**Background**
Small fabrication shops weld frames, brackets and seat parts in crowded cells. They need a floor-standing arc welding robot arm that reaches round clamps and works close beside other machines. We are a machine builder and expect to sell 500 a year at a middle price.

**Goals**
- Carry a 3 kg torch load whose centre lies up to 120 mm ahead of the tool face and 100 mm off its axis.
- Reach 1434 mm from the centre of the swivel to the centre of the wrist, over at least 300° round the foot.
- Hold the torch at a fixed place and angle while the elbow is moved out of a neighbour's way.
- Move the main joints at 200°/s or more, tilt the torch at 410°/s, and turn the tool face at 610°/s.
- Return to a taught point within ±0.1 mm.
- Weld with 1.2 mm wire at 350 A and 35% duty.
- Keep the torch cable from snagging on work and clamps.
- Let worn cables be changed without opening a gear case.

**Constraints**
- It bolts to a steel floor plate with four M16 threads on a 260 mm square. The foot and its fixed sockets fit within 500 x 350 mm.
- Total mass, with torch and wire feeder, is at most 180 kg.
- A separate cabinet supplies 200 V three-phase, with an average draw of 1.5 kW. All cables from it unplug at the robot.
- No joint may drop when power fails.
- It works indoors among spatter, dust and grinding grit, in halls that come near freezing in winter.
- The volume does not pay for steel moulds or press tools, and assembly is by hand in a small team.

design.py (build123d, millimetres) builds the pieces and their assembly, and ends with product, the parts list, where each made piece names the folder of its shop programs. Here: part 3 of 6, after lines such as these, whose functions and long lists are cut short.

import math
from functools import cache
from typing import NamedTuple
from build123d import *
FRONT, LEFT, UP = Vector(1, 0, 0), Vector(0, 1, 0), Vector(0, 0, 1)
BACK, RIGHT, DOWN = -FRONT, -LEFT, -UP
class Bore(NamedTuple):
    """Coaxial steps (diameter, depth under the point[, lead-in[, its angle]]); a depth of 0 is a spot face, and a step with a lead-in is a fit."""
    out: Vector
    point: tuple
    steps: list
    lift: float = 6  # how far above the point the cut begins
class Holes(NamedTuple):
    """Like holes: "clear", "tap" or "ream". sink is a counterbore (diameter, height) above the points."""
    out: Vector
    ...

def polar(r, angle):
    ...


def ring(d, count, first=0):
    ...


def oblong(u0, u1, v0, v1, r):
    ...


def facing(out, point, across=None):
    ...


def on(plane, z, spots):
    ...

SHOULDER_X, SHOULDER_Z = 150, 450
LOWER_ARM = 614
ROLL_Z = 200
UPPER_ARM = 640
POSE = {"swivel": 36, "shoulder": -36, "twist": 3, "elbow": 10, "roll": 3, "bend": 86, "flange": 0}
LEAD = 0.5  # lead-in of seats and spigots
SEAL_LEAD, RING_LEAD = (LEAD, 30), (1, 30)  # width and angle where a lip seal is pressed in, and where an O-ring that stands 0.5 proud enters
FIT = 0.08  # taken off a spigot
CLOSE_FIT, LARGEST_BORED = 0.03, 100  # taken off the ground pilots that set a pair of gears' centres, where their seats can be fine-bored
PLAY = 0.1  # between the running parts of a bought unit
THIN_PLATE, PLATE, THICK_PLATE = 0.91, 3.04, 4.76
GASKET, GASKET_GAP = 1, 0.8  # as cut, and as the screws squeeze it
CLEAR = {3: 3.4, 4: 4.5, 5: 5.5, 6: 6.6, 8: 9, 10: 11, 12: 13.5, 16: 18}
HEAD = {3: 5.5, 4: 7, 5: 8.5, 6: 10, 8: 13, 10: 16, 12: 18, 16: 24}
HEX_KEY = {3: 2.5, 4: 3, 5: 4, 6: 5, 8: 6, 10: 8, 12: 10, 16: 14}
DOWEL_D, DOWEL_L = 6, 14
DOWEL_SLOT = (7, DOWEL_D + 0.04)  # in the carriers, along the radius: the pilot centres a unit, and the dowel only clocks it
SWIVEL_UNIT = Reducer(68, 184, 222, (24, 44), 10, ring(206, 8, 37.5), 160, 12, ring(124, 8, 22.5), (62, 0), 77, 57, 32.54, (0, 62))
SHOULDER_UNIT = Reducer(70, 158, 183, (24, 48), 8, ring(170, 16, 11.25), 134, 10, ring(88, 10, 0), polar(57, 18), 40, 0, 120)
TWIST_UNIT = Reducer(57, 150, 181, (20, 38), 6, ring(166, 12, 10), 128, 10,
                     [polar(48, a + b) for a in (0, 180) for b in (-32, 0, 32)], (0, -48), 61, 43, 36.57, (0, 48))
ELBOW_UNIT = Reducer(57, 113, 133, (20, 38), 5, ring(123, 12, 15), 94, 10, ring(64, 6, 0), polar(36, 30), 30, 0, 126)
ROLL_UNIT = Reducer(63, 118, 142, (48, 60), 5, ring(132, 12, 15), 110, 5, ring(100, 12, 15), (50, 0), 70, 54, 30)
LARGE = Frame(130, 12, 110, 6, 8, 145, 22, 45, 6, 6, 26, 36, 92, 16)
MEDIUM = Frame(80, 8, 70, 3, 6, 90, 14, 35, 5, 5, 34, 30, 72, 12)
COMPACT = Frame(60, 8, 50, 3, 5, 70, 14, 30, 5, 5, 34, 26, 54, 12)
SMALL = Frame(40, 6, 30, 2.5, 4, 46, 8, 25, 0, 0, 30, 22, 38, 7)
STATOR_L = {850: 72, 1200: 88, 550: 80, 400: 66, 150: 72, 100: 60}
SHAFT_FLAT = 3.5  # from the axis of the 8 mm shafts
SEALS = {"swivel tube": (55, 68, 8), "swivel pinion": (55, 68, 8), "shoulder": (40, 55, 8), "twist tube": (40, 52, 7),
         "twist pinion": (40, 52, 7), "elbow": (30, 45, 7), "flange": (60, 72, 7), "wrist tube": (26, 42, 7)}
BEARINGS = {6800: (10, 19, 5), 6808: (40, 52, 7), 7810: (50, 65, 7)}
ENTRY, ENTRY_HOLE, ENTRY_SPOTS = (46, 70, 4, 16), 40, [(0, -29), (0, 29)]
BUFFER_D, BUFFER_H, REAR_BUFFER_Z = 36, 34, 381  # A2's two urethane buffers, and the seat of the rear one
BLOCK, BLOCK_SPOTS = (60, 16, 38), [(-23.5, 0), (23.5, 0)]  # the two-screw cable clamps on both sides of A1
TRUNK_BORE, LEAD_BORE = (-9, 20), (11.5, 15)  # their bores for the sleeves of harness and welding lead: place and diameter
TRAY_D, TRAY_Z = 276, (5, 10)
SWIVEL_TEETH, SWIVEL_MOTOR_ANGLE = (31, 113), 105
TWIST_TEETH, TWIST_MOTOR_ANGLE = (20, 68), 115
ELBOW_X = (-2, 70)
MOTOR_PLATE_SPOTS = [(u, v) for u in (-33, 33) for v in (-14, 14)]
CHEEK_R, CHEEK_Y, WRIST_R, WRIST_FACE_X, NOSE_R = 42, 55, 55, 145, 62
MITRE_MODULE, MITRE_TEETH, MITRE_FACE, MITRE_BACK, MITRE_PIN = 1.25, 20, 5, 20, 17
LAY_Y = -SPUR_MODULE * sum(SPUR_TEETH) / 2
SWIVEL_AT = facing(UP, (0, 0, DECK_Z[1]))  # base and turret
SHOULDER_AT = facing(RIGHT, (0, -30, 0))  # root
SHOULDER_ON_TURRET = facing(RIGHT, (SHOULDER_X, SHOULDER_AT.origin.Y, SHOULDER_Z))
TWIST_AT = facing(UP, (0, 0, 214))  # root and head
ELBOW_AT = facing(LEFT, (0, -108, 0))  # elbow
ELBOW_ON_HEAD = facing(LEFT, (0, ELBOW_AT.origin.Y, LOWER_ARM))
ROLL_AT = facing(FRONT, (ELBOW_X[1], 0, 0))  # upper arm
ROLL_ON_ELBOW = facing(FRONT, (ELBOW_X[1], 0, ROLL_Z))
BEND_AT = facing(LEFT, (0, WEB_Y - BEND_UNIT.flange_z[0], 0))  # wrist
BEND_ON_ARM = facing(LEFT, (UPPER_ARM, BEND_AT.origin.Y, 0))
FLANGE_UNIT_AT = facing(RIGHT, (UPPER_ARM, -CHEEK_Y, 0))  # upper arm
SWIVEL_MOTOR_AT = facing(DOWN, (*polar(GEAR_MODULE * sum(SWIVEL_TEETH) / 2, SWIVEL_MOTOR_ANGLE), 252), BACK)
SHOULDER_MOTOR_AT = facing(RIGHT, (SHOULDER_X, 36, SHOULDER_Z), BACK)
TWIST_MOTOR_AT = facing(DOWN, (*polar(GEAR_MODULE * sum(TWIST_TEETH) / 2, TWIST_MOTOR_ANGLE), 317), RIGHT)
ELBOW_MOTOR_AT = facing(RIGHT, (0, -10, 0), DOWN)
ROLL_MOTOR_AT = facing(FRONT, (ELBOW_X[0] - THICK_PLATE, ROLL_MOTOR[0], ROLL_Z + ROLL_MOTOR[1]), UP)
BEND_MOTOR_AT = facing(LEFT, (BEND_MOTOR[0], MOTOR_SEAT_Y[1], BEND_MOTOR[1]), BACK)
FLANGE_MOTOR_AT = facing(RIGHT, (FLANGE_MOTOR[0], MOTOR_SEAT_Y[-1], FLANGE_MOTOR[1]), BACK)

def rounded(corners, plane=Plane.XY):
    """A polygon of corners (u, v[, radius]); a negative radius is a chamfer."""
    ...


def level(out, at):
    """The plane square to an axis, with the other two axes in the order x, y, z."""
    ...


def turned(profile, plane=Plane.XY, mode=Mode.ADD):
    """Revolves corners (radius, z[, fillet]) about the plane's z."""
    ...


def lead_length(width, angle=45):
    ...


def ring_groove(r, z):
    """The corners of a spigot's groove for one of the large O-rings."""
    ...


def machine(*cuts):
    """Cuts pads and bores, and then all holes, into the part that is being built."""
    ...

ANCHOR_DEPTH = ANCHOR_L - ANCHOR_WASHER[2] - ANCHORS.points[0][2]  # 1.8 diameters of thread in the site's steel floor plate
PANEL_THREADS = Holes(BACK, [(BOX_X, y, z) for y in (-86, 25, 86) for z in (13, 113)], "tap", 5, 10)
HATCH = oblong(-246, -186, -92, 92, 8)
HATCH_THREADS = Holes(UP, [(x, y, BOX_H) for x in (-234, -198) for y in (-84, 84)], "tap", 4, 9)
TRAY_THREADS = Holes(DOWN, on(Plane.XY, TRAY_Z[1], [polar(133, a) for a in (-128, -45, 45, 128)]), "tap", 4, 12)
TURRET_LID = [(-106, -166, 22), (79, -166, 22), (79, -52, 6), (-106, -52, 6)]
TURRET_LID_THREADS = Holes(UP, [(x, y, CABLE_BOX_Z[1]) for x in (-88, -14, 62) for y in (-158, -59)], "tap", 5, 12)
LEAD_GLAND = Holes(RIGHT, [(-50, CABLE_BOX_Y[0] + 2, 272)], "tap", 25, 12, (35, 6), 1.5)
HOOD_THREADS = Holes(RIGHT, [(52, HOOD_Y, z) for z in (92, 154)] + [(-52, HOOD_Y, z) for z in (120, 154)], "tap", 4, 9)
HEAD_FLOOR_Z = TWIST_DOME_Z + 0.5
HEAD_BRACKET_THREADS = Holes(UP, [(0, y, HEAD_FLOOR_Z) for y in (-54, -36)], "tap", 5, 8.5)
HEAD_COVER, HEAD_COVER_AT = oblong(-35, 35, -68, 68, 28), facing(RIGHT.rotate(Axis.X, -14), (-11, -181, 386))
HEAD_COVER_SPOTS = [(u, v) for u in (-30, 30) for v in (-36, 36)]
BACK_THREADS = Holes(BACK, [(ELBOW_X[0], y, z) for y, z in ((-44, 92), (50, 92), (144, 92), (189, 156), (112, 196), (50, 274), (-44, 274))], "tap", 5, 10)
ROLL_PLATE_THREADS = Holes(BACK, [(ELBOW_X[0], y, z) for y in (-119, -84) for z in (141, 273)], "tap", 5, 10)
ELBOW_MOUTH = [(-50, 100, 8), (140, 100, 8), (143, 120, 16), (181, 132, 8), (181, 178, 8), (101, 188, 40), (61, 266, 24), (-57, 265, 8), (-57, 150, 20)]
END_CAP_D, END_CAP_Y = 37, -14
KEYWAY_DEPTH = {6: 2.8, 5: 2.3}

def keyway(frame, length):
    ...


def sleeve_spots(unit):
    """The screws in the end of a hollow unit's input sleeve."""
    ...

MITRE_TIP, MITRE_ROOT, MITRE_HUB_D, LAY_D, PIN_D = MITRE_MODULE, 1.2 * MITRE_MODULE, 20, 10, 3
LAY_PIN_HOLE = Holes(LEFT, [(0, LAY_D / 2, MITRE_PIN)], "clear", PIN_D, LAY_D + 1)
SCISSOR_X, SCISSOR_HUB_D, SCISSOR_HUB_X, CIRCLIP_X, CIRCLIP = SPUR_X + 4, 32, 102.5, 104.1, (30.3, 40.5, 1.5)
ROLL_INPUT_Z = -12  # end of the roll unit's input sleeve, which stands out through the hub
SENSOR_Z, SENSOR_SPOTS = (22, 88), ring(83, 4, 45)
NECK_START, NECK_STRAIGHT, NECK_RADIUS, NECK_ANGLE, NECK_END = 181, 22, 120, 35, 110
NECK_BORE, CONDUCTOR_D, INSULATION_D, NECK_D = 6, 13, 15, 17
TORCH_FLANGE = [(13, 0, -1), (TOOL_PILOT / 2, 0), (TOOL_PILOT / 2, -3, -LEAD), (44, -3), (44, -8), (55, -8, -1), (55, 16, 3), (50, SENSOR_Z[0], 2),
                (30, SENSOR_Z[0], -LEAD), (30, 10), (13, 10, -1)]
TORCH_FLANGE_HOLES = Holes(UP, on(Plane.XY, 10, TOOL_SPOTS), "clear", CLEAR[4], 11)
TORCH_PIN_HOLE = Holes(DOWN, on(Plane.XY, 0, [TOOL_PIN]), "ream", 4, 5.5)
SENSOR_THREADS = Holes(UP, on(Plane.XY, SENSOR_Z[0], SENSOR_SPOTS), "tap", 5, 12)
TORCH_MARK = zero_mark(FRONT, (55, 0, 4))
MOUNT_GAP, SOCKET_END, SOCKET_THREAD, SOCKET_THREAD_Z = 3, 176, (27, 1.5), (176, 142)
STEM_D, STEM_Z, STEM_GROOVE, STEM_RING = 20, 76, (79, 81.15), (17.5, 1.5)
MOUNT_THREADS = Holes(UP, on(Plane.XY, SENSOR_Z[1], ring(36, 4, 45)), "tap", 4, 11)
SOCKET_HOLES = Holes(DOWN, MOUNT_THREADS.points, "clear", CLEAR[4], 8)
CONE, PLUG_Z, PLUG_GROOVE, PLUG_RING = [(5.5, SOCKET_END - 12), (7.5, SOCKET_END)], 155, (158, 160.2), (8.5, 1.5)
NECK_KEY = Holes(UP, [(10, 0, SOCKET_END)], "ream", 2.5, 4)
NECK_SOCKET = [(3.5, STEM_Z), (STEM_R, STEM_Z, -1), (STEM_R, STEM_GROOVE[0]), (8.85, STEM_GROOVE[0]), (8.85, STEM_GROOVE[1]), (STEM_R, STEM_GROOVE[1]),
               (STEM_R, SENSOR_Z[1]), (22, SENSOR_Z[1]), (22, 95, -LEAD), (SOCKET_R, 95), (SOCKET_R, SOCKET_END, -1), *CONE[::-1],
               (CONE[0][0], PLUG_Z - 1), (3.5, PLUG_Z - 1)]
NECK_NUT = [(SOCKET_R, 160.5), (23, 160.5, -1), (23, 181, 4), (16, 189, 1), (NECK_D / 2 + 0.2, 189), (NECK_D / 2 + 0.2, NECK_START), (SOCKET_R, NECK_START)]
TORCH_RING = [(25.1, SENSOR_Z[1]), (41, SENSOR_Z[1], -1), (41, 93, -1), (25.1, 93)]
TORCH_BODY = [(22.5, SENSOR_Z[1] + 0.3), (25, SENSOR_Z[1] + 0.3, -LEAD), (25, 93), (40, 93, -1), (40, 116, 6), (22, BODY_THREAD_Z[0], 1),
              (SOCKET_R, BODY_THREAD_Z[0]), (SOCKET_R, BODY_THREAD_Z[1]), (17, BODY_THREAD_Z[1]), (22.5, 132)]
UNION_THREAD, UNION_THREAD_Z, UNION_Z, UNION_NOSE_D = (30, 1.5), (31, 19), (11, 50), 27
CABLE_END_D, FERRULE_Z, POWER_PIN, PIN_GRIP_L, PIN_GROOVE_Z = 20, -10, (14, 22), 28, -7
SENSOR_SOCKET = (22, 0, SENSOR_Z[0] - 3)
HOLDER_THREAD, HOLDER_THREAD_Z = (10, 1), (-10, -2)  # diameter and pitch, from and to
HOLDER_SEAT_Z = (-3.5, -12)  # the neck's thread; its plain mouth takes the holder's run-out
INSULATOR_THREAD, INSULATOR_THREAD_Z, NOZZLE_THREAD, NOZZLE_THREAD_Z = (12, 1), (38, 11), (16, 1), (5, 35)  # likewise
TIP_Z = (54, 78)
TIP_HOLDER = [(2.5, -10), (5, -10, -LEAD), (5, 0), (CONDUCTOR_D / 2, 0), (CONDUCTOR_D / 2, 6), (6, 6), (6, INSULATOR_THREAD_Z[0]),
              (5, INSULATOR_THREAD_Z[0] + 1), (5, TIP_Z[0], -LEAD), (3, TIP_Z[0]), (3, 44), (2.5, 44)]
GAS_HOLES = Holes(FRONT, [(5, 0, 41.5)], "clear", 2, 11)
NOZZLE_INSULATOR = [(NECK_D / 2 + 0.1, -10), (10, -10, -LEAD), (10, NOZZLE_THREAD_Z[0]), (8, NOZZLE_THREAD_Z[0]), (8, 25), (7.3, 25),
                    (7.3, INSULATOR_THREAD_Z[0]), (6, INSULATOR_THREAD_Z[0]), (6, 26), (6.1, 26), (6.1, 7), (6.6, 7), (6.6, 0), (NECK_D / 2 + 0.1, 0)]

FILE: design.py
NOZZLE = [(8, NOZZLE_THREAD_Z[0]), (9.5, NOZZLE_THREAD_Z[0]), (9.5, 72), (11, 74), (11, 80, -1), (8.2, 80), (8.2, NOZZLE_THREAD_Z[1]), (8, NOZZLE_THREAD_Z[1])]


def make_torch_flange():
    with BuildPart() as flange:
        turned(TORCH_FLANGE)
        machine(TORCH_FLANGE_HOLES, TORCH_PIN_HOLE, SENSOR_THREADS, TORCH_MARK)
    return flange.part


def make_torch_ring():
    with BuildPart() as collar:
        turned(TORCH_RING)
    return collar.part


def make_torch_body():
    with BuildPart() as body:
        turned(TORCH_BODY)
    return body.part


def make_neck_socket():
    with BuildPart() as socket:
        turned(NECK_SOCKET)
        machine(SOCKET_HOLES, NECK_KEY)
    return socket.part


def make_neck_nut():
    with BuildPart() as nut:
        turned(NECK_NUT)
    return nut.part


NECK_BEND = Pos(NECK_RADIUS, 0, NECK_START + NECK_STRAIGHT)
NECK_TIP = NECK_BEND * Rot(0, NECK_ANGLE, 0) * Pos(-NECK_RADIUS, 0, NECK_END)


def swan_neck(outside, bore, start, end):
    with BuildPart() as tube:
        with BuildSketch(Plane.XY.offset(start)):
            Circle(outside / 2)
            Circle(bore / 2, mode=Mode.SUBTRACT)
        extrude(amount=NECK_START + NECK_STRAIGHT - start)
        revolve(tube.faces().sort_by(Axis.Z)[-1], Axis(NECK_BEND.position, LEFT), NECK_ANGLE)
        extrude(tube.faces().filter_by(GeomType.PLANE).sort_by(Axis.Z)[-1], end)
    return tube.part


def make_neck_conductor():
    """The bought neck's copper tube, with its cone, collar and key."""
    nose, (g0, g1) = CONE[0][0] - FIT / 2, PLUG_GROOVE
    with BuildPart() as conductor:
        add(swan_neck(CONDUCTOR_D, NECK_BORE, NECK_START, NECK_END))
        turned([(NECK_BORE / 2, PLUG_Z), (nose, PLUG_Z, -LEAD), (nose, g0), (4.3, g0), (4.3, g1), (nose, g1), (nose, CONE[0][1]), *CONE,
                (CONE[1][0], SOCKET_END + 1), (12.4, SOCKET_END + 1), (12.4, NECK_START), (NECK_BORE / 2, NECK_START)])
        turned([(0, -3), (NECK_KEY.d / 2 - 0.01, -3, -0.3), (NECK_KEY.d / 2 - 0.01, 2), (0, 2)], Plane(NECK_KEY.points[0]))
        turned(oblong(0, HOLDER_THREAD[0] / 2, HOLDER_SEAT_Z[1], 1, 0), Plane(NECK_TIP), Mode.SUBTRACT)
        turned(oblong(0, HOLDER_THREAD[0] / 2 + 0.1, HOLDER_SEAT_Z[0], 1, 0), Plane(NECK_TIP), Mode.SUBTRACT)
    return conductor.part


def make_neck_insulation():
    return swan_neck(INSULATION_D, CONDUCTOR_D, NECK_START, NECK_END)


def make_neck_jacket():
    """It stops short of the live metal at both ends."""
    return swan_neck(NECK_D, INSULATION_D, NECK_START + 6, NECK_END - 4)


def make_neck_liner():
    """Leads the wire from the sensor to the contact tip."""
    with BuildPart() as liner:
        add(swan_neck(4, 1.5, STEM_Z, NECK_END + TIP_Z[0] - 7))
        with BuildSketch(Plane.XY.offset(STEM_Z)):
            RectangleRounded(19, 4.6, 1)
            Circle(0.75, mode=Mode.SUBTRACT)
        extrude(amount=-3)
    return liner.part


def make_tip_holder():
    with BuildPart() as holder:
        turned(TIP_HOLDER)
        machine(GAS_HOLES)
    return holder.part


def make_nozzle_insulator():
    with BuildPart() as insulator:
        turned(NOZZLE_INSULATOR)
    return insulator.part


def make_nozzle():
    with BuildPart() as nozzle:
        turned(NOZZLE)
    return nozzle.part


def make_contact_tip():
    with BuildPart() as tip:
        turned([(0.7, TIP_Z[0] - 7), (3, TIP_Z[0] - 7), (3, TIP_Z[0]), (4, TIP_Z[0]), (4, TIP_Z[1], -2), (0.7, TIP_Z[1])])
    return tip.part


MOUNT_SEAT_Z, MOUNT_PLATE_Z, SENSOR_FLOOR_Z = 76, 85, 54


def make_sensor_housing():
    z0, front, thread_r, nose_r = SENSOR_Z[0], MOUNT_PLATE_Z - MOUNT_GAP, UNION_THREAD[0] / 2, UNION_NOSE_D / 2
    with BuildPart() as housing:
        turned([(thread_r, z0 - 3, -LEAD), (30 - FIT / 2, z0 - 3, -LEAD), (30 - FIT / 2, z0), (48, z0), (48, z0 + 6, -1), (35, z0 + 6), (34, front),
                (25, front), (25, MOUNT_SEAT_Z), (30, MOUNT_SEAT_Z), (30, SENSOR_FLOOR_Z), (4, SENSOR_FLOOR_Z), (4, UNION_Z[1]), (nose_r, UNION_Z[1]),
                (nose_r, UNION_THREAD_Z[0] + 6), (thread_r, UNION_THREAD_Z[0] + 3)])
        extrude(rounded(oblong(-2.3, 2.3, -2.3, 2.3, 0), Plane(SENSOR_SOCKET)), 3, mode=Mode.SUBTRACT)
        machine(Holes(UP, on(Plane.XY, z0 + 6, SENSOR_SPOTS), "clear", CLEAR[5], 7))
    return housing.part


def make_sensor_mount():
    """The sensor's own springs hold it on its seat; its tail is the flexible lead for wire, gas and current."""
    z1 = SENSOR_Z[1]
    with BuildPart() as mount:
        turned([(4, SENSOR_FLOOR_Z), (9, SENSOR_FLOOR_Z), (9, 68), (29.95, 68, -2), (29.95, MOUNT_SEAT_Z), (23, MOUNT_SEAT_Z), (23, MOUNT_PLATE_Z),
                (30, MOUNT_PLATE_Z), (30, z1), (STEM_D / 2 + RING_LEAD[0], z1), (STEM_D / 2, z1 - lead_length(*RING_LEAD)), (STEM_D / 2, STEM_Z - 3), (4, STEM_Z - 3)])
        machine(MOUNT_THREADS)
    return mount.part


def union_journal(play=0):
    r, end = CABLE_END_D / 2 + play, UNION_Z[1] - 4 + play
    return [(r, 22 - play), (r + 2, 22 - play), (r + 2, 28 + play), (r, 28 + play), (r, end), (4, end)]


def make_union_body():
    (z0, z1), thread_r, nose_r = UNION_Z, UNION_THREAD[0] / 2, (UNION_NOSE_D - FIT) / 2
    with BuildPart() as body:
        turned([(0, z0), (thread_r, z0), (thread_r, UNION_THREAD_Z[0], -1), (nose_r, UNION_THREAD_Z[0]), (nose_r, z1, -1), (0, z1)])
        with BuildSketch(Plane.XY.offset(z0)):
            Circle(thread_r + 2)
            Rectangle(UNION_THREAD[0] + 2, 2 * UNION_THREAD[0], mode=Mode.INTERSECT)  # spanner flats
        extrude(amount=6)
        turned([(0, z0), (CABLE_END_D / 2 + PLAY / 2, z0), *union_journal(PLAY / 2), (4, z1), (0, z1)], mode=Mode.SUBTRACT)
    return body.part


def make_union_spindle():
    with BuildPart() as spindle:
        turned([(4, FERRULE_Z), (CABLE_END_D / 2, FERRULE_Z, -1), *union_journal()])
    return spindle.part


def make_power_pin():
    """z = 0 is the mouth of the feeder's socket, whose set screw bears in the groove."""
    r, end, z = (POWER_PIN[0] - FIT) / 2, -POWER_PIN[1], PIN_GROOVE_Z
    with BuildPart() as pin:
        turned([(4, end), (r, end, -1), (r, z - 2.6), (6, z - 2.6), (6, z + 2.6), (r, z + 2.6), (r, 0), (CABLE_END_D / 2, 0, -1),
                (CABLE_END_D / 2, PIN_GRIP_L, -1.5), (4, PIN_GRIP_L)])
    return pin.part


# ------------------------------------------------------------------ sheet pieces, each drawn on the face that it covers

PANEL = oblong(-95, 95, 4, 122, 6)
PANEL_Z, POWER_Y, SIGNAL_Y, WELD_SPOT, GAS_SPOT = 63, 55, -5, (-57, 46), (-57, 88)
HOUSINGS = {POWER_Y: 103, SIGNAL_Y: 83}  # between the screws of the size 16 B and 10 B bulkhead housings, whose plugs can't be swapped
WELD_THREAD, WELD_FLAT, LEAD_D = 25, 11.5, 14  # the flat takes the plug's twist; the welding cable's outside
HATCH_X = -215
BOARD, BOARD_R, BOARD_Y, BOARD_SPOTS, BOARD_GAP = (32, 70, 1.6), 2, 34, [(u, v) for u in (-11.5, 11.5) for v in (-30.5, 30.5)], 8
BATTERY_D, BATTERY_L, BATTERY_SCREW = 14.5, 50, (HATCH_X + 9, -44)
SADDLE_AT, SADDLE_LEAN, SADDLE_L, SADDLE_SPOTS = (36, -121), 36, 30, [(-16, 34), (16, 34)]
LEAD_CLIP_SPOT = (-32, 144)
BACK_COVER = [(-65, 84, 4), (152, 84, 4), (156, 110, 10), (196, 122, 20), (196, 192, 20), (110, 204, 30), (71, 282, 38), (-65, 281, 4)]
BRACKET_SPOTS = [(y, z) for y in (-28, 28) for z in (117, 138)]
BRACKET_HALF, BRACKET_Z, BRACKET_X, BEND_R = 40, (108, 162), -170, 5
BRACKET_WING = [(BRACKET_X, -108, 6), (-122, -108, 6), (-122, -BRACKET_HALF, 8)]  # the arm that holds the welding lead
WRIST_SOCKETS, WRIST_SOCKET_SPOTS = [(138, 140), (124, 170)], ring(28, 4, 45)  # M17 with square flanges: 200 V, and low voltage
FEEDER_X, FEEDER_Z, FEEDER_SPOTS = (-176, -92), (167, 238), [(x, y) for x in (-158, -108) for y in (-24, 24)]
FEEDER_HOLES = Holes(UP, on(Plane.XY, BRACKET_Z[1], FEEDER_SPOTS), "clear", 8.4, 6)
BRACKET_CLIP = Holes(DOWN, [(-34, -10, BRACKET_Z[1] - THICK_PLATE)], "clear", CLEAR[5], 6)
WING_CLIP = Holes(UP, [(-140, -98, BRACKET_Z[1])], "clear", CLEAR[5], 6)
BACK_X = ELBOW_X[0] - GASKET_GAP - PLATE
WRIST_CLIP = Holes(BACK, [(BACK_X, 58, 226)], "tap", 5, PLATE)
BACK_ENTRY_AT, BACK_ENTRY_BORES = facing(BACK, (BACK_X, 76, 144)), (10, -10)  # for the roll motor below, and the feeder above
BACK_ENTRY_THREADS = Holes(BACK, on(BACK_ENTRY_AT, 0, ENTRY_SPOTS), "tap", 5, PLATE)

# The head's bracket holds the harness high over the twist axis, so that 220 of it lie along the axis and share the twist.
HEAD_BRACKET_X, HEAD_BRACKET_Y, HEAD_BRACKET_TOP, HEAD_BEND_R = (-9, 17), (-62, -28), 420, 3
HEAD_CLIP = Holes(BACK, [(HEAD_BRACKET_X[1], -37, HEAD_BRACKET_TOP - 10)], "tap", 5, PLATE + 2)


def seen(holes):
    """The holes' places on their face."""
    return [tuple(v for v, n in zip(Vector(p), holes.out) if abs(n) < 0.5) for p in holes.points]


def pierce(spots, d):
    with Locations(spots):
        Circle(d / 2, mode=Mode.SUBTRACT)


def housing_spots(span):
    return [(u, v * span / 2) for u in (-16, 16) for v in (-1, 1)]


PANEL_TAPS = [(y + u, PANEL_Z + v) for y, span in HOUSINGS.items() for u, v in housing_spots(span)]
BACK_TAPS = [(y + u, z + v) for y, z in WRIST_SOCKETS for u, v in WRIST_SOCKET_SPOTS]


def make_connector_plate():
    with BuildPart() as plate:
        with BuildSketch():
            add(rounded(PANEL))
            for y, span in HOUSINGS.items():
                with Locations((y, PANEL_Z)):
                    RectangleRounded(36, span - 17, 3, mode=Mode.SUBTRACT)
            with BuildSketch(mode=Mode.PRIVATE) as keyed:
                Circle(WELD_THREAD / 2 + 0.2)
                Rectangle(2 * WELD_FLAT + 0.4, 2 * WELD_THREAD, mode=Mode.INTERSECT)
                fillet(keyed.vertices(), 1)
            with Locations(WELD_SPOT):
                add(keyed.sketch, mode=Mode.SUBTRACT)
            pierce([GAS_SPOT], 16.4)
            pierce(seen(PANEL_THREADS), CLEAR[5])
            pierce(PANEL_TAPS, 4)
        extrude(amount=THICK_PLATE)
    return plate.part


def make_panel_gasket():
    with BuildPart() as gasket:
        with BuildSketch():
            add(rounded(PANEL))
            add(rounded(oblong(-80, 80, 18, 108, 6)), mode=Mode.SUBTRACT)
            pierce(seen(PANEL_THREADS), CLEAR[5])
        extrude(amount=GASKET)
    return gasket.part


def make_loop_tray():
    """Shuts the base from below."""
    with BuildPart() as tray:
        with BuildSketch():
            Circle(TRAY_D / 2)
            pierce(seen(TRAY_THREADS), CLEAR[4])
        extrude(amount=TRAY_Z[1] - TRAY_Z[0])
    return tray.part


BOARD_TAPS = [(HATCH_X + u, BOARD_Y + v) for u, v in BOARD_SPOTS]


def make_battery_lid():
    with BuildPart() as lid:
        with BuildSketch():
            add(rounded(HATCH))
            pierce(seen(HATCH_THREADS), CLEAR[4])
            pierce(BOARD_TAPS, 3)
            pierce([BATTERY_SCREW], CLEAR[5])
        extrude(amount=PLATE)
    return lid.part


def make_battery_board():
    with BuildPart() as board:
        with BuildSketch():
            RectangleRounded(BOARD[0], BOARD[1], BOARD_R)
            pierce(BOARD_SPOTS, 3.2)
        extrude(amount=BOARD[2])
    return board.part


SADDLE_TAPS = [(SADDLE_AT[0] + u, SADDLE_AT[1] + v) for u, v in SADDLE_SPOTS]


def make_turret_lid():
    """Its slot is open to the front, so that it slides on round the laid harness; the saddle and the box's rim cover the slot."""
    (x, y), front = SADDLE_AT, TURRET_LID[1][0]
    slot = [(front, y - 15, 2), (x - 23, y - 15, 14), (x - 23, y + 15, 14), (front, y + 15, 2)]
    with BuildPart() as lid:
        with BuildSketch():
            add(rounded(TURRET_LID[:2] + slot + TURRET_LID[2:]))
            pierce(seen(TURRET_LID_THREADS), CLEAR[5])
            pierce(SADDLE_TAPS, 5)
        extrude(amount=PLATE)
    return lid.part


def make_head_cover():
    """The harness leaves by the notch in its lower edge."""
    with BuildPart() as cover:
        with BuildSketch() as outline:
            add(rounded(HEAD_COVER))
            add(rounded(oblong(-14, 14, -90, -12, 13)), mode=Mode.SUBTRACT)
            fillet(outline.vertices().group_by(Axis.Y)[0], 3)
            pierce(HEAD_COVER_SPOTS, CLEAR[4])
        extrude(amount=PLATE)
    return cover.part


def make_head_bracket():
    (x0, x1), (y0, y1), z, t = HEAD_BRACKET_X, HEAD_BRACKET_Y, HEAD_FLOOR_Z, PLATE
    with BuildPart() as bracket:
        side = [(x0, z), (x1 + t, z, HEAD_BEND_R + t), (x1 + t, HEAD_BRACKET_TOP), (x1, HEAD_BRACKET_TOP), (x1, z + t, HEAD_BEND_R), (x0, z + t)]
        extrude(rounded(side, level(LEFT, y0)), y1 - y0, dir=LEFT)
        machine(Holes(DOWN, HEAD_BRACKET_THREADS.points, "clear", CLEAR[5], t), HEAD_CLIP)
    return bracket.part


def make_hood_cover():
    with BuildPart() as cover:
        with BuildSketch():
            add(rounded([(58, 70, 8), (58, 164, 6), (-58, 164, 6), (-58, 104, 8), (10, 70, 30)]))
            pierce(seen(HOOD_THREADS), CLEAR[4])
            pierce([LEAD_CLIP_SPOT], CLEAR[5])
        extrude(amount=PLATE)
    return cover.part


def make_back_cover():
    with BuildPart() as cover:
        with BuildSketch():
            add(rounded(BACK_COVER))
            pierce([(0, ROLL_Z)], 54)
            pierce([(BACK_ENTRY_AT.origin.Y, BACK_ENTRY_AT.origin.Z)], ENTRY_HOLE)
            pierce(WRIST_SOCKETS, 17.4)
            pierce(BACK_TAPS, 3)
            pierce(seen(WRIST_CLIP) + seen(BACK_ENTRY_THREADS), 5)
            pierce(seen(BACK_THREADS) + BRACKET_SPOTS, CLEAR[5])
        extrude(amount=PLATE)
    return cover.part


def make_back_gasket():
    with BuildPart() as gasket:
        with BuildSketch():
            add(rounded(BACK_COVER))
            add(rounded(ELBOW_MOUTH), mode=Mode.SUBTRACT)
            pierce(seen(BACK_THREADS), CLEAR[5])
        extrude(amount=GASKET)
    return gasket.part


# The motor plates' slots let the motors be drawn back to tension the belts
ROLL_PLATE_SPOTS = [tuple(ROLL_MOTOR_AT.to_local_coords(Vector(p)))[:2] for p in ROLL_PLATE_THREADS.points]
ROLL_PLATE, WRIST_PLATE = [(-104, -32, 6), (44, -32, 6), (44, 33, 20), (-104, 33, 12)], oblong(-40, 40, -22, 22, 10)
ROLL_CLIP_SPOT = (-58, 16)


def make_roll_motor_plate():
    """It is bedded in liquid gasket on the housing's wall, and laps the pulley's window all round."""
    with BuildPart() as plate:
        with BuildSketch():
            add(rounded(ROLL_PLATE))
            pierce([(0, 0)], COMPACT.pilot_d + 0.2)
            pierce([*COMPACT.spots, ROLL_CLIP_SPOT], COMPACT.screw)
            with Locations(ROLL_PLATE_SPOTS):
                SlotCenterToCenter(3, CLEAR[5], rotation=90, mode=Mode.SUBTRACT)
        extrude(amount=THICK_PLATE)
    return plate.part


def make_wrist_motor_plate():
    with BuildPart() as plate:
        with BuildSketch():
            add(rounded(WRIST_PLATE))
            pierce([(0, 0)], SMALL.pilot_d + 0.2)
            pierce(SMALL.spots, CLEAR[4])
            with Locations(MOTOR_PLATE_SPOTS):
                SlotCenterToCenter(3, CLEAR[4], mode=Mode.SUBTRACT)
        extrude(amount=PLATE)
    return plate.part


def make_feeder_bracket():
    (z0, z1), x, t = BRACKET_Z, BACK_X, THICK_PLATE
    with BuildPart() as bracket:
        side = [(x, z0), (x, z1, BEND_R + t), (BRACKET_X, z1), (BRACKET_X, z1 - t), (x - t, z1 - t, BEND_R), (x - t, z0)]
        extrude(rounded(side, Plane.XZ), BRACKET_HALF, both=True)
        wing = [(BRACKET_X, 0), *BRACKET_WING, (FEEDER_X[1], -BRACKET_HALF), (FEEDER_X[1], 0)]
        extrude(rounded(wing, Plane.XY.offset(z1)), -t)
        machine(Holes(FRONT, [(x, y, z) for y, z in BRACKET_SPOTS], "clear", CLEAR[5], 6), FEEDER_HOLES, BRACKET_CLIP, WING_CLIP)
    return bracket.part


def make_feeder_insulator():
    with BuildPart() as pad:
        with BuildSketch():
            add(rounded(oblong(BRACKET_X, FEEDER_X[1], -BRACKET_HALF, BRACKET_HALF, 5)))
            pierce(FEEDER_SPOTS, CLEAR[5])
        extrude(amount=FEEDER_Z[0] - BRACKET_Z[1])
    return pad.part


# ------------------------------------------------------------------ bought gear units

def o_ring_z(unit):
    return (unit.flange_z[1] + unit.length) / 2


def case_holes(unit):
    """Through the case's flange; the shoulder's are tapped, because the arm is bolted on from outside."""
    (z0, z1), tapped = unit.flange_z, unit is SHOULDER_UNIT
    return Holes(UP, on(Plane.XY, z1, unit.case_spots), "clear", unit.case_screw if tapped else CLEAR[unit.case_screw], z1 - z0)


def hub_threads(unit):
    return Holes(DOWN, on(Plane.XY, 0, unit.hub_spots), "tap", unit.hub_screw, 2 * unit.hub_screw)


def sleeve_threads(unit):
    z, out = (ROLL_INPUT_Z, DOWN) if unit is ROLL_UNIT else (unit.length + 2, UP)
    return Holes(out, on(Plane.XY, z, sleeve_spots(unit)), "tap", 4, 12)


def main_bearing(unit, play=0):
    """The hub's outside where the unit's own bearings carry it."""
    r, z0, z1 = unit.hub_d / 2 - FIT / 2 + play, 0.35 * unit.length - play, 0.65 * unit.length + play
    return [(r, z0), (r + 2, z0), (r + 2, z1), (r, z1)]


def pilot_r(seat_d):
    return (seat_d - (CLOSE_FIT if seat_d <= LARGEST_BORED else FIT)) / 2


def make_unit_case(unit):
    r, (z0, z1), top, inside = pilot_r(unit.case_d), unit.flange_z, unit.length, main_bearing(unit, PLAY / 2)
    own_shaft = unit.input_d == SMALL.shaft_d
    eye = (unit.input_d if unit.bore or own_shaft else 0.65 * unit.input_d) / 2 + PLAY / 2  # the end wall carries the input
    pilot = [(r, z1), *(ring_groove(r, o_ring_z(unit)) if top > z1 + 10 and not own_shaft else []), (r, top, -LEAD)] if top > z1 else []
    back = [*pilot, (eye, top), (eye, top - 3), (inside[0][0], top - 3)]
    with BuildPart() as case:
        turned([(inside[0][0], 4), (r, 4, -LEAD), (r, z0), (unit.flange_d / 2, z0), (unit.flange_d / 2, z1), *back, *inside[::-1]])
        machine(case_holes(unit))
        if unit.grease_spot:
            machine(Holes(UP, on(Plane.XY, top, ring(2 * unit.grease_spot[1], 6, 30)), "clear", 12, 4))
    return case.part


def input_outline(unit, play=0):
    """The outside of the fast part within the hub: a sleeve with its eccentric, a wave generator or a sun gear."""
    r, top = unit.input_d / 2 + play, unit.length
    if unit.bore:
        return [(r, 24 - play), (r + 6, 24 - play), (r + 6, 44 + play), (r, 44 + play)]
    if unit.input_d == SMALL.shaft_d:
        return [(0, top - 10 - play), (0.35 * unit.hub_d + play, top - 10 - play), (0.35 * unit.hub_d + play, top - 3.05 - 19 * play)]
    return [(r, 14 + play), (0.65 * unit.input_d / 2 + play, 14 + play), (0.65 * unit.input_d / 2 + play, top - 4)]


def make_unit_hub(unit, tube_d=0):
    """The carrier or output; a guard tube of tube_d passes through its face."""
    r, top, inside = unit.hub_d / 2 - FIT / 2, unit.length - 4, input_outline(unit, PLAY / 2)
    mouth = [(inside[0][0], 8), (tube_d / 2 + FIT, 8), (tube_d / 2 + FIT, 0, -LEAD)] if tube_d else [(inside[0][0], 0)]
    with BuildPart() as hub:
        turned([(r, 0, -LEAD), *main_bearing(unit), (r, top), *([(inside[-1][0], top)] if unit.bore else []), *inside[::-1], *mouth])
        if unit.dowel_spot:
            with BuildSketch(facing(UP, Vector(unit.dowel_spot), Vector(unit.dowel_spot))):
                SlotOverall(*DOWEL_SLOT)
            extrude(amount=DOWEL_L / 2 + 1, mode=Mode.SUBTRACT)
        if unit.grease_spot:
            machine(Holes(DOWN, on(Plane.XY, 0, [unit.grease_spot]), "clear", 6.6, unit.length))
        if unit.hub_spots:
            machine(hub_threads(unit))
        else:  # a stub shaft for the mitre gear
            apex = -CHEEK_Y - LAY_Y
            turned([(0, apex + 11), (LAY_D / 2, apex + 11, -LEAD), (LAY_D / 2, apex + MITRE_BACK), (7, apex + MITRE_BACK), (7, 0), (0, 0)])
            machine(LAY_PIN_HOLE._replace(points=[(0, LAY_D / 2, apex + MITRE_PIN)]))
    return hub.part


def make_input_sleeve(unit):
    r, bore, spigot = unit.input_d / 2, unit.bore / 2, unit.bore / 2 + 1.5 - CLOSE_FIT / 2
    if unit is ROLL_UNIT:
        ends = [(r, unit.length - 1), (bore, unit.length - 1), (bore, ROLL_INPUT_Z - 3), (spigot, ROLL_INPUT_Z - 3, -0.3),
                (spigot, ROLL_INPUT_Z), (r, ROLL_INPUT_Z)]
    else:
        ends = [(r, unit.length + 2), (spigot, unit.length + 2), (spigot, unit.length + 6, -0.3), (bore, unit.length + 6), (bore, 10), (r, 10)]
    with BuildPart() as sleeve:
        turned(input_outline(unit) + ends)
        machine(sleeve_threads(unit))
    return sleeve.part


def shaft_flat(z0, z1):
    extrude(rounded(oblong(SHAFT_FLAT, 6, -4, 4, 0), Plane.XY.offset(z0)), z1 - z0, mode=Mode.SUBTRACT)


def make_wave_generator(unit, shaft_l):
    r, end = unit.input_d / 2 - 0.01, unit.length + shaft_l
    with BuildPart() as generator:
        shoulder = [(r, unit.length + PLAY), (6, unit.length + PLAY), (6, unit.length + 0.5), (r, unit.length + 0.5)]  # for the pulley
        turned([*input_outline(unit), (r, unit.length - 3.05), *shoulder, (r, end, -LEAD), (0, end)])
        shaft_flat(unit.length + 0.5, end)
    return generator.part


def make_sun_gear(unit, frame, reach):
    """Keyed on the motor's shaft; reach is from the motor's face to the unit's hub face, negative if it enters from behind."""
    r, stem, start, seat = unit.input_d / 2, 0.65 * unit.input_d / 2, frame.pilot_h + 1, frame.shaft_l + 1
    shoulder, end = (reach + 14, reach + unit.length) if reach > 0 else (-reach - unit.length - 0.5, -reach - 16)
    with BuildPart() as gear:
        turned([(frame.shaft_d / 2, start, -LEAD), (r, start), (r, shoulder, -1), (stem, shoulder), (stem, end, -1), (6, end), (6, seat + 8),
                (CLEAR[frame.end_screw] / 2, seat + 8), (CLEAR[frame.end_screw] / 2, seat), (frame.shaft_d / 2, seat)])
        keyway(frame, seat)
    return gear.part


# ------------------------------------------------------------------ bought servo motors

def motor_section(frame, inset, z):
    """Square, with the corners fluted for the flange screws."""
    with BuildSketch(Plane.XY.offset(z)) as section:
        Rectangle(frame.side - 2 * inset, frame.side - 2 * inset)
        with Locations([(u * 1.2, v * 1.2) for u, v in frame.spots]):
            RectangleRounded(0.33 * frame.side, 0.33 * frame.side, 0.08 * frame.side, mode=Mode.SUBTRACT)
    return section.sketch


def power_socket(frame, watts):
    """The mouth of the socket for phases, earth and brake."""
    return Vector(frame.side / 2 + frame.socket_h, 0, -frame.flange - STATOR_L[watts] + 0.16 * frame.side + 4)


def encoder_socket(frame):
    return Vector(frame.encoder_d / 2 + frame.socket_h, 0, -frame.brake_l - (7 if frame is SMALL else frame.encoder_l / 2))


def socket(frame, mouth, d):
    plane = facing(FRONT, mouth)
    if frame is SMALL:
        extrude(rounded(oblong(-7, 7, -5.5, 5.5, 1), plane), -frame.socket_h - 3)
        extrude(rounded(oblong(-5.2, 5.2, -3.7, 3.7, 0), plane), -6, mode=Mode.SUBTRACT)
    else:
        turned([(0, -frame.socket_h - 5), (d / 2 + 3, -frame.socket_h - 5), (d / 2 + 3, -8, -1), (d / 2, -8), (d / 2, 0),
                (d / 2 - 2, 0), (d / 2 - 2, -2), (0, -2)], plane)


def make_stator(frame, watts):
    end, bore = -frame.flange - STATOR_L[watts], frame.shaft_d / 2 + 2 + PLAY / 2
    with BuildPart() as stator:
        with BuildSketch():
            RectangleRounded(frame.side, frame.side, 0.08 * frame.side)
            pierce(frame.spots, frame.screw if frame is SMALL else CLEAR[frame.screw])
        extrude(amount=-frame.flange)
        extrude(motor_section(frame, 0.015 * frame.side, end), STATOR_L[watts])
        extrude(motor_section(frame, 0, end), 0.3 * frame.side + 4)
        turned([(0, 0), (pilot_r(frame.pilot_d), 0), (pilot_r(frame.pilot_d), frame.pilot_h, -LEAD), (0, frame.pilot_h)])
        turned([(0, end), (frame.side / 4 + 0.5, end), (frame.side / 4 + 0.5, -frame.flange), (bore, -frame.flange), (bore, 10), (0, 10)], mode=Mode.SUBTRACT)
        socket(frame, power_socket(frame, watts), 23 if frame is LARGE else 17)
    return stator.part


def shaft_thread(frame):
    return Holes(UP, [(0, 0, frame.shaft_l)], "tap", frame.end_screw, 16)


def make_rotor(frame, watts):
    r, end = frame.shaft_d / 2 - 0.01, -frame.flange - STATOR_L[watts]
    journal, stack = frame.shaft_d / 2 + 2, frame.side / 4
    with BuildPart() as rotor:
        turned([(0, end - frame.brake_l - 8), (r, end - frame.brake_l - 8), (r, end + PLAY), (stack, end + PLAY), (stack, -frame.flange - PLAY),
                (journal, -frame.flange - PLAY), (journal, frame.pilot_h + 1), (r, frame.pilot_h + 1), (r, frame.shaft_l, -LEAD), (0, frame.shaft_l)])
        if frame.key:
            key = oblong(0, r + KEYWAY_DEPTH[frame.key] - 0.3, -frame.key / 2 + 0.01, frame.key / 2 - 0.01, 0)
            extrude(rounded(key, Plane.XY.offset(frame.pilot_h + 5)), frame.shaft_l - frame.pilot_h - 8)
            machine(shaft_thread(frame))
        else:
            shaft_flat(8, frame.shaft_l)
    return rotor.part


def make_brake(frame):
    """Spring-applied, in the rear end shield; z = 0 is the stator's back."""
    with BuildPart() as brake:
        extrude(motor_section(frame, 0.06 * frame.side, 0), -frame.brake_l)
        chamfer(brake.faces().sort_by(Axis.Z)[0].edges(), 0.015 * frame.side)
        Cylinder(frame.shaft_d / 2 + PLAY / 2, 2 * frame.brake_l, mode=Mode.SUBTRACT)
    return brake.part


def make_encoder(frame):
    r, z0, bore = frame.encoder_d / 2, -frame.brake_l, frame.shaft_d / 2 + 0.5
    with BuildPart() as encoder:
        turned([(bore, z0), (r, z0), (r - 1, z0 - frame.encoder_l, r / 6), (0, z0 - frame.encoder_l), (0, z0 - 9), (bore, z0 - 9)], facing(UP, (0, 0, 0), BACK))
        socket(frame, encoder_socket(frame), 12)
    return encoder.part


# ------------------------------------------------------------------ standard and bought parts

@cache
def make_screw(d, length):
    """ISO 4762"""
    with BuildPart() as screw:
        turned([(0, -length), (d / 2, -length, -min(0.12 * d, 0.6)), (d / 2, 0), (HEAD[d] / 2, 0), (HEAD[d] / 2, d, -0.07 * d), (0, d)])
        extrude(rounded(ring(HEX_KEY[d] * 1.155, 6), Plane.XY.offset(d)), -0.55 * d, mode=Mode.SUBTRACT)
    return screw.part


@cache
def make_set_screw(d, length):
    """ISO 4026, and the headless grease plug"""
    with BuildPart() as screw:
        turned([(0, -length), (d / 2, -length, -0.12 * d), (d / 2, 0), (0, 0)])
        extrude(rounded(ring(d / 2 * 1.155, 6)), -0.48 * d, mode=Mode.SUBTRACT)
    return screw.part


@cache
def make_ring(bore, outside, width, edge=0):
    """Washers, stop sleeves and spring pins"""
    with BuildPart() as washer:
        turned([(bore / 2, 0), (outside / 2, 0, -edge), (outside / 2, width, -edge), (bore / 2, width)])
    return washer.part


def make_spring_pin(length):
    """ISO 8752; its slit is left off"""
    return make_ring(0.6 * PIN_D, PIN_D, length, 0.3)


def make_circlip():
    """DIN 471; its eyes are left off"""
    with BuildPart() as circlip:
        add(make_ring(*CIRCLIP))
        extrude(rounded(oblong(-CIRCLIP[1], 0, -1.5, 1.5, 0)), CIRCLIP[2], mode=Mode.SUBTRACT)
    return circlip.part


@cache
def make_dowel(d, length):
    with BuildPart() as dowel:
        turned([(0, 0), (d / 2, 0, -0.1 * d), (d / 2, length, -0.1 * d), (0, length)])
    return dowel.part


@cache
def make_bearing_ring(number, outer):
    """The balls are a ridge on the outer ring that runs in the inner ring's track"""
    bore, outside, width = BEARINGS[number]
    race = bore / 2 + 0.16 * (outside - bore)
    track = [(race, 0.3 * width), (race - 0.6, 0.35 * width), (race - 0.6, 0.65 * width), (race, 0.7 * width)]
    with BuildPart() as bearing:
        if outer:
            shield = outside / 2 - (race - bore / 2)
            turned([(race + 0.03, 0.3), (shield, 0.3), (shield, 0), (outside / 2, 0, -0.3), (outside / 2, width, -0.3), (shield, width),
                    (shield, width - 0.3), (race + 0.03, width - 0.3), *[(r + 0.03, z) for r, z in track[::-1]]])
        else:
            turned([(bore / 2, 0, -0.3), (race, 0), *track, (race, width), (bore / 2, width, -0.3)])
    return bearing.part


def make_lip_seal(name):
    bore, outside, width = SEALS[name]
    t = 2 if width > 5 else 1
    with BuildPart() as seal:
        turned([(bore / 2 + t / 2, 0), (outside / 2, 0, -LEAD), (outside / 2, width), (outside / 2 - t, width), (outside / 2 - t, t),
                (bore / 2 + 1.25 * t, t), (bore / 2 + t, width - t / 2), (bore / 2, width - t / 2), (bore / 2, width - 1.5 * t)])
    return seal.part


def make_o_ring(bore, cord):
    with BuildPart() as o_ring:
        Torus((bore + cord) / 2, cord / 2)
    return o_ring.part


@cache
def make_nut():
    """ISO 7040, M5"""
    with BuildPart() as nut:
        extrude(rounded(ring(9.2, 6)), 4.7)
        turned([(0, 4.7), (3.75, 4.7), (3.75, 6.2, -LEAD), (0, 6.2)])
        Cylinder(2.5, 14, mode=Mode.SUBTRACT)
    return nut.part


@cache
def make_collared(bore, stem_d, stem_l, collar_d, collar_l):
    """Insulating bushes, blanking plugs and the cable bush; the stem points down from the collar."""
    with BuildPart() as bush:
        turned([(bore / 2, -stem_l), (stem_d / 2, -stem_l, -LEAD), (stem_d / 2, 0), (collar_d / 2, 0), (collar_d / 2, collar_l), (bore / 2, collar_l)])
    return bush.part


def make_end_cap():
    with BuildPart() as cap:
        turned([(0, 0), (END_CAP_D / 2, 0, -LEAD), (END_CAP_D / 2, 5), (END_CAP_D / 2 - 1.5, 5), (END_CAP_D / 2 - 1.5, 1.5), (0, 1.5)])
    return cap.part


def make_buffer():
    with BuildPart() as buffer:
        turned([(0, -12), (4, -12, -LEAD), (4, 0), (BUFFER_D / 2, 0), (BUFFER_D / 2 - 1, BUFFER_H, 6), (0, BUFFER_H)])
    return buffer.part


CLIP_W, CLIP_T = 12, 2


def clip_centre(d):
    return Vector(d / 2 + 8, 0, d / 2 + CLIP_T)


@cache
def make_clip(d):
    """DIN 3016 cushioned clamp; its screw is at the origin and the cable runs along y."""
    centre = clip_centre(d)
    with BuildPart() as clip:
        with BuildSketch():
            add(rounded([(-6, -CLIP_W / 2, 5), (centre.X, -CLIP_W / 2), (centre.X, CLIP_W / 2), (-6, CLIP_W / 2, 5)]))
            pierce([(0, 0)], CLEAR[5])
        extrude(amount=CLIP_T)
        turned([(0, -CLIP_W / 2 - 1), (d / 2 + CLIP_T - 0.2, -CLIP_W / 2 - 1), (d / 2 + CLIP_T - 0.2, CLIP_W / 2 + 1), (0, CLIP_W / 2 + 1)],
               facing(LEFT, centre))
        turned([(0, -CLIP_W), (d / 2 + 0.05, -CLIP_W), (d / 2 + 0.05, CLIP_W), (0, CLIP_W)], facing(LEFT, centre), Mode.SUBTRACT)
    return clip.part


@cache
def make_block_clamp():
    """Its two halves are drawn as one, simplified; the cables run along y."""
    with BuildPart() as block:
        with BuildSketch():
            RectangleRounded(*BLOCK[:2], 3)
            pierce(BLOCK_SPOTS, CLEAR[6])
        extrude(amount=BLOCK[2])
        for u, d in (TRUNK_BORE, LEAD_BORE):
            r, half = d / 2, BLOCK[1] / 2
            turned([(0, -half), (r + 0.8, -half), (r, 2 - half), (r, half - 2), (r + 0.8, half), (0, half)], facing(LEFT, (u, 0, BLOCK[2] / 2)), Mode.SUBTRACT)
    return block.part


@cache
def make_spacer(d, length, stud):
    """Hexagon spacer with a stud below and a thread above"""
    with BuildPart() as spacer:
        extrude(rounded(ring(1.9 * d + 0.5, 6)), length)
        turned([(0, -stud), (d / 2, -stud, -0.3), (d / 2, 0), (0, 0)])
        machine(Holes(UP, [(0, 0, length)], "clear", d, 2 * d))
    return spacer.part


GLAND_L, SPLIT = 22, 0.2


def split_line(plane):
    """Where a hinged fitting opens, to be snapped shut round a finished harness; it runs out from the bore along the plane's x."""
    extrude(rounded(oblong(0, 60, -SPLIT / 2, SPLIT / 2, 0), plane), 60, both=True, mode=Mode.SUBTRACT)


def make_cable_entry(bore, places=(0,)):
    width, length, flange, height = ENTRY
    with BuildPart() as entry:
        with BuildSketch():
            RectangleRounded(width, length, 8)
            pierce(ENTRY_SPOTS, CLEAR[5])
        extrude(amount=flange)
        extrude(rounded(oblong(-18, 18, -22, 22, 4)), height)
        for v in places:
            turned([(0, 0), (bore / 2 + 1, 0), (bore / 2, 2), (bore / 2, height - 2), (bore / 2 + 1, height), (0, height)], Plane((0, v, 0)), Mode.SUBTRACT)
            split_line(Plane((0, v, 0)))
    return entry.part


@cache
def make_gland(thread, bore, socket_d=0):
    """A split cable gland, or with socket_d a conduit's split end fitting"""
    outside = max(thread + 5, socket_d + 6) / 2
    mouth = [(socket_d / 2, GLAND_L), (socket_d / 2, 4), (bore / 2, 4)] if socket_d else [(bore / 2, GLAND_L, -LEAD)]
    with BuildPart() as gland:
        turned([(0, -9), (thread / 2, -9, -LEAD), (thread / 2, 0), (outside - 1, 0), (outside - 1, 7), (outside, 7), (outside, GLAND_L, 2), (0, GLAND_L)])
        extrude(rounded(ring(2 * outside + 2.5, 6 if thread < 30 else 8)), 5)
        turned([(0, -9), (bore / 2 + 1, -9), (bore / 2, -8), *[m[:2] for m in mouth[::-1]], (0, GLAND_L)], mode=Mode.SUBTRACT)
        split_line(Plane.XY)
    return gland.part


GAITER_D, LEAD_CONDUIT = 41, 21  # outside of the soft sleeves on the harness and on the welding lead
SADDLE_AXIS = Plane((0, 0, 0), x_dir=LEFT, z_dir=(math.sin(math.radians(SADDLE_LEAN)), 0, math.cos(math.radians(SADDLE_LEAN))))


def make_conduit_saddle():
    r = GAITER_D / 2
    with BuildPart() as saddle:
        turned([(0, -40), (r + 2, -40), (r + 2, SADDLE_L, 1), (0, SADDLE_L)], SADDLE_AXIS)
        split(bisect_by=Plane.XY)
        with BuildSketch():
            add(rounded(oblong(-33, 36, -25, 42, 10)))
            pierce(SADDLE_SPOTS, CLEAR[5])
        extrude(amount=4)
        turned([(0, -40), (14, -40), (14, 18), (r, 18), (r, 45), (0, 45)], SADDLE_AXIS, Mode.SUBTRACT)
        split_line(facing(SADDLE_AXIS.z_dir, (0, 0, 0), RIGHT))
    return saddle.part


SWEEP_R, SWEEP_LEAN = 32, 35  # the welding lead's elbow fitting


def make_lead_fitting():
    """A swivelling quarter bend; the sleeve leaves along x."""
    r, bore, thread_r = LEAD_CONDUIT / 2, 9, LEAD_GLAND.d / 2
    with BuildPart() as fitting:
        with BuildSketch():
            Circle(thread_r)
            Circle(bore, mode=Mode.SUBTRACT)
        revolve(axis=Axis((SWEEP_R, 0, 0), LEFT), revolution_arc=90)
        turned([(bore, -9, -1), (thread_r, -9, -LEAD), (thread_r, 0), (16, 0), (16, 3, -1), (bore + 0.5, 3), (bore + 0.5, 0), (bore, 0)])
        turned([(bore, 0), (r + 3, 0, -LEAD), (r + 3, 16, 1), (r, 16), (r, 2), (bore, 2)], facing(FRONT, (SWEEP_R, 0, SWEEP_R)))
    return fitting.part


def make_panel_socket(span):
    """Heavy-duty bulkhead housing with its crimp modules; z points out of the plate."""
    insert = oblong(-17, 17, 9.5 - span / 2, span / 2 - 9.5, 3)
    with BuildPart() as housing:
        with BuildSketch():
            RectangleRounded(43, span + 10, 4)
            pierce(housing_spots(span), CLEAR[4])
        extrude(amount=4)
        extrude(rounded(oblong(-21, 21, 5.5 - span / 2, span / 2 - 5.5, 5)), 28)
        extrude(rounded(insert), -16)
        with Locations([facing(FRONT, (0, side * span / 4, 15)) for side in (1, -1)]):
            Cylinder(2.5, 52)  # pegs for the hood's levers
        extrude(rounded(insert, Plane.XY.offset(16)), 12, mode=Mode.SUBTRACT)
    return housing.part


def make_wrist_socket():
    with BuildPart() as receptacle:
        with BuildSketch():
            RectangleRounded(26, 26, 3)
            pierce(WRIST_SOCKET_SPOTS, 3.2)
        extrude(amount=3)
        turned([(0, -8), (8.5, -8, -LEAD), (8.5, 20, -LEAD), (7, 20), (7, 18), (0, 18)])
    return receptacle.part


def make_gas_coupling():
    with BuildPart() as fitting:
        turned([(2, -18), (8, -18, -1), (8, 0), (11, 0), (11, 6, -1), (9.5, 6), (9.5, 24, -1), (3, 24), (3, 4), (2, 4)])
    return fitting.part


WELD_TAIL = 34


def make_welding_socket():
    """EN 60974-12, for the 13 pin; behind the plate, a clamping barrel for one cable in its ferrule."""
    with BuildPart() as fitting:
        turned([(0, -14), (LEAD_D / 2, -14), (LEAD_D / 2, -WELD_TAIL), (10.5, -WELD_TAIL, -1), (10.5, -14), (WELD_THREAD / 2, -14), (WELD_THREAD / 2, 0),
                (18, 0), (18, 5, -1), (15.5, 5), (15.5, 22, -1), (6.5, 22), (6.5, -8), (0, -8)])
        for side in (1, -1):
            extrude(rounded(oblong(side * WELD_FLAT, side * 15, -9, 9, 0)), -15, mode=Mode.SUBTRACT)
    return fitting.part


@cache
def make_lock_nut(thread):
    with BuildPart() as nut:
        with BuildSketch():
            RegularPolygon(thread / 2 + 2, 6, major_radius=False, rotation=30)
            pierce([(0, 0)], thread)
        extrude(amount=5)
    return nut.part


FEEDER_THREADS = Holes(DOWN, on(Plane.XY, FEEDER_Z[0], FEEDER_SPOTS), "tap", 5, 10)
FEEDER_PORTS = {"torch": (FRONT, (FEEDER_X[1] + 14, 0, ROLL_Z)), "weld": (RIGHT, (-158, -50, 178)),
                "control": (LEFT, (-110, 50, 179)), "gas": (FRONT, (FEEDER_X[1] + 4, 26, 188)), "wire": (BACK, (FEEDER_X[0] - 8, 0, ROLL_Z))}
POWER_PIN_THREAD = Holes(UP, [Vector(FEEDER_PORTS["torch"][1]) + (PIN_GROOVE_Z, 0, 14)], "tap", 5, 8)


def make_wire_feeder():
    (x0, x1), (z0, z1) = FEEDER_X, FEEDER_Z
    with BuildPart() as feeder:
        extrude(rounded(oblong(x0, x1, -38, 38, 8), Plane.XY.offset(z0)), z1 - z0)
        fillet(feeder.faces().sort_by(Axis.Z)[-1].edges(), 5)
        turned([(0, 30), (25, 30), (25, 104, 5), (0, 104)], facing(LEFT, (-148, 0, 202)))  # feed motor
        for x in (-152, -116):  # pressure knobs of the feed rolls
            turned([(0, 0), (4, 0), (4, 5), (9, 5), (9, 18, 2), (0, 18)], facing(UP, (x, -12, z1)))
        for name, (out, mouth) in FEEDER_PORTS.items():
            r, bore = {"torch": (14, 4), "weld": (10.5, LEAD_D / 2)}.get(name, (8, 2))
            turned([(0, -18), (r, -18), (r, 0, -1), (bore, 0), (bore, -12), (0, -12)], facing(out, mouth))
        machine(Bore(*FEEDER_PORTS["torch"], [(POWER_PIN[0], POWER_PIN[1] + 0.5, LEAD)]), FEEDER_THREADS, POWER_PIN_THREAD)
    return feeder.part


# ------------------------------------------------------------------ the links in their pose

BASE = Pos(0, 0, ANCHOR_DEPTH) * Rot(0, 0, -90)  # the foot lies flat on the floor plate, which belongs to the site and is left out
TURRET = BASE * Rot(0, 0, POSE["swivel"])
ROOT = TURRET * Pos(SHOULDER_X, 0, SHOULDER_Z) * Rot(0, POSE["shoulder"], 0)
LOWER = ROOT * Rot(0, 0, POSE["twist"])
ELBOW = LOWER * Pos(0, 0, LOWER_ARM) * Rot(0, POSE["elbow"], 0)
ARM = ELBOW * Pos(0, 0, ROLL_Z) * Rot(POSE["roll"], 0, 0)
WRIST = ARM * Pos(UPPER_ARM, 0, 0) * Rot(0, POSE["bend"], 0)
TOOL = WRIST * Rot(POSE["flange"], 0, 0)


def at(link, out, point, across=None):
    return link * facing(out, point, across).location


def spot(link, point):
    return (link * Pos(point)).position


def way(link, direction):
    return (spot(link, direction) - link.position).normalized()


def meshed(link, motor, angle, teeth):
    """A motor's rotor, turned so that a gap of its pinion faces the wheel."""
    return at(link, DOWN, motor.origin, Vector(polar(1, angle + 180 + 180 / teeth)))


def clipped(link, holes, toward, lift=0):
    return at(link, holes.out, Vector(holes.points[0]) + holes.out * lift, toward)


SWIVEL, SHOULDER, TWIST = TURRET * SWIVEL_AT.location, ROOT * SHOULDER_AT.location, LOWER * TWIST_AT.location  # the cases
ELBOW_GEAR, ROLL, BEND, FLANGE_GEAR = ELBOW * ELBOW_AT.location, ARM * ROLL_AT.location, ARM * BEND_ON_ARM.location, ARM * FLANGE_UNIT_AT.location

HUBS = {"swivel": BASE * SWIVEL_AT.location, "shoulder": TURRET * SHOULDER_ON_TURRET.location, "twist": ROOT * TWIST_AT.location,
        "elbow": LOWER * ELBOW_ON_HEAD.location, "roll": ELBOW * ROLL_ON_ELBOW.location, "bend": WRIST * BEND_AT.location}
DOWELLED = {"swivel": SWIVEL_UNIT, "shoulder": SHOULDER_UNIT, "twist": TWIST_UNIT, "elbow": ELBOW_UNIT, "roll": ROLL_UNIT}
MOTORS = {  # place, frame, watts
    "swivel": (TURRET * SWIVEL_MOTOR_AT.location, LARGE, 850),
    "shoulder": (TURRET * SHOULDER_MOTOR_AT.location, LARGE, 1200),
    "twist": (LOWER * TWIST_MOTOR_AT.location, MEDIUM, 550),
    "elbow": (ELBOW * ELBOW_MOTOR_AT.location, MEDIUM, 550),
    "roll": (ELBOW * ROLL_MOTOR_AT.location, COMPACT, 400),
    "bend": (ARM * BEND_MOTOR_AT.location, SMALL, 150),
    "flange": (ARM * FLANGE_MOTOR_AT.location, SMALL, 100),
}
MOTOR = {axis: place for axis, (place, _, _) in MOTORS.items()}
SWIVEL_ROTOR = meshed(TURRET, SWIVEL_MOTOR_AT, SWIVEL_MOTOR_ANGLE, SWIVEL_TEETH[0])
TWIST_ROTOR = meshed(LOWER, TWIST_MOTOR_AT, TWIST_MOTOR_ANGLE, TWIST_TEETH[0])
SWIVEL_INPUT, TWIST_INPUT = SWIVEL * Rot(0, 0, SWIVEL_MOTOR_ANGLE), TWIST * Rot(0, 0, TWIST_MOTOR_ANGLE)
ROLL_PULLEY = at(ELBOW, FRONT, (ROLL_MOTOR_AT.origin.X, 0, ROLL_Z))
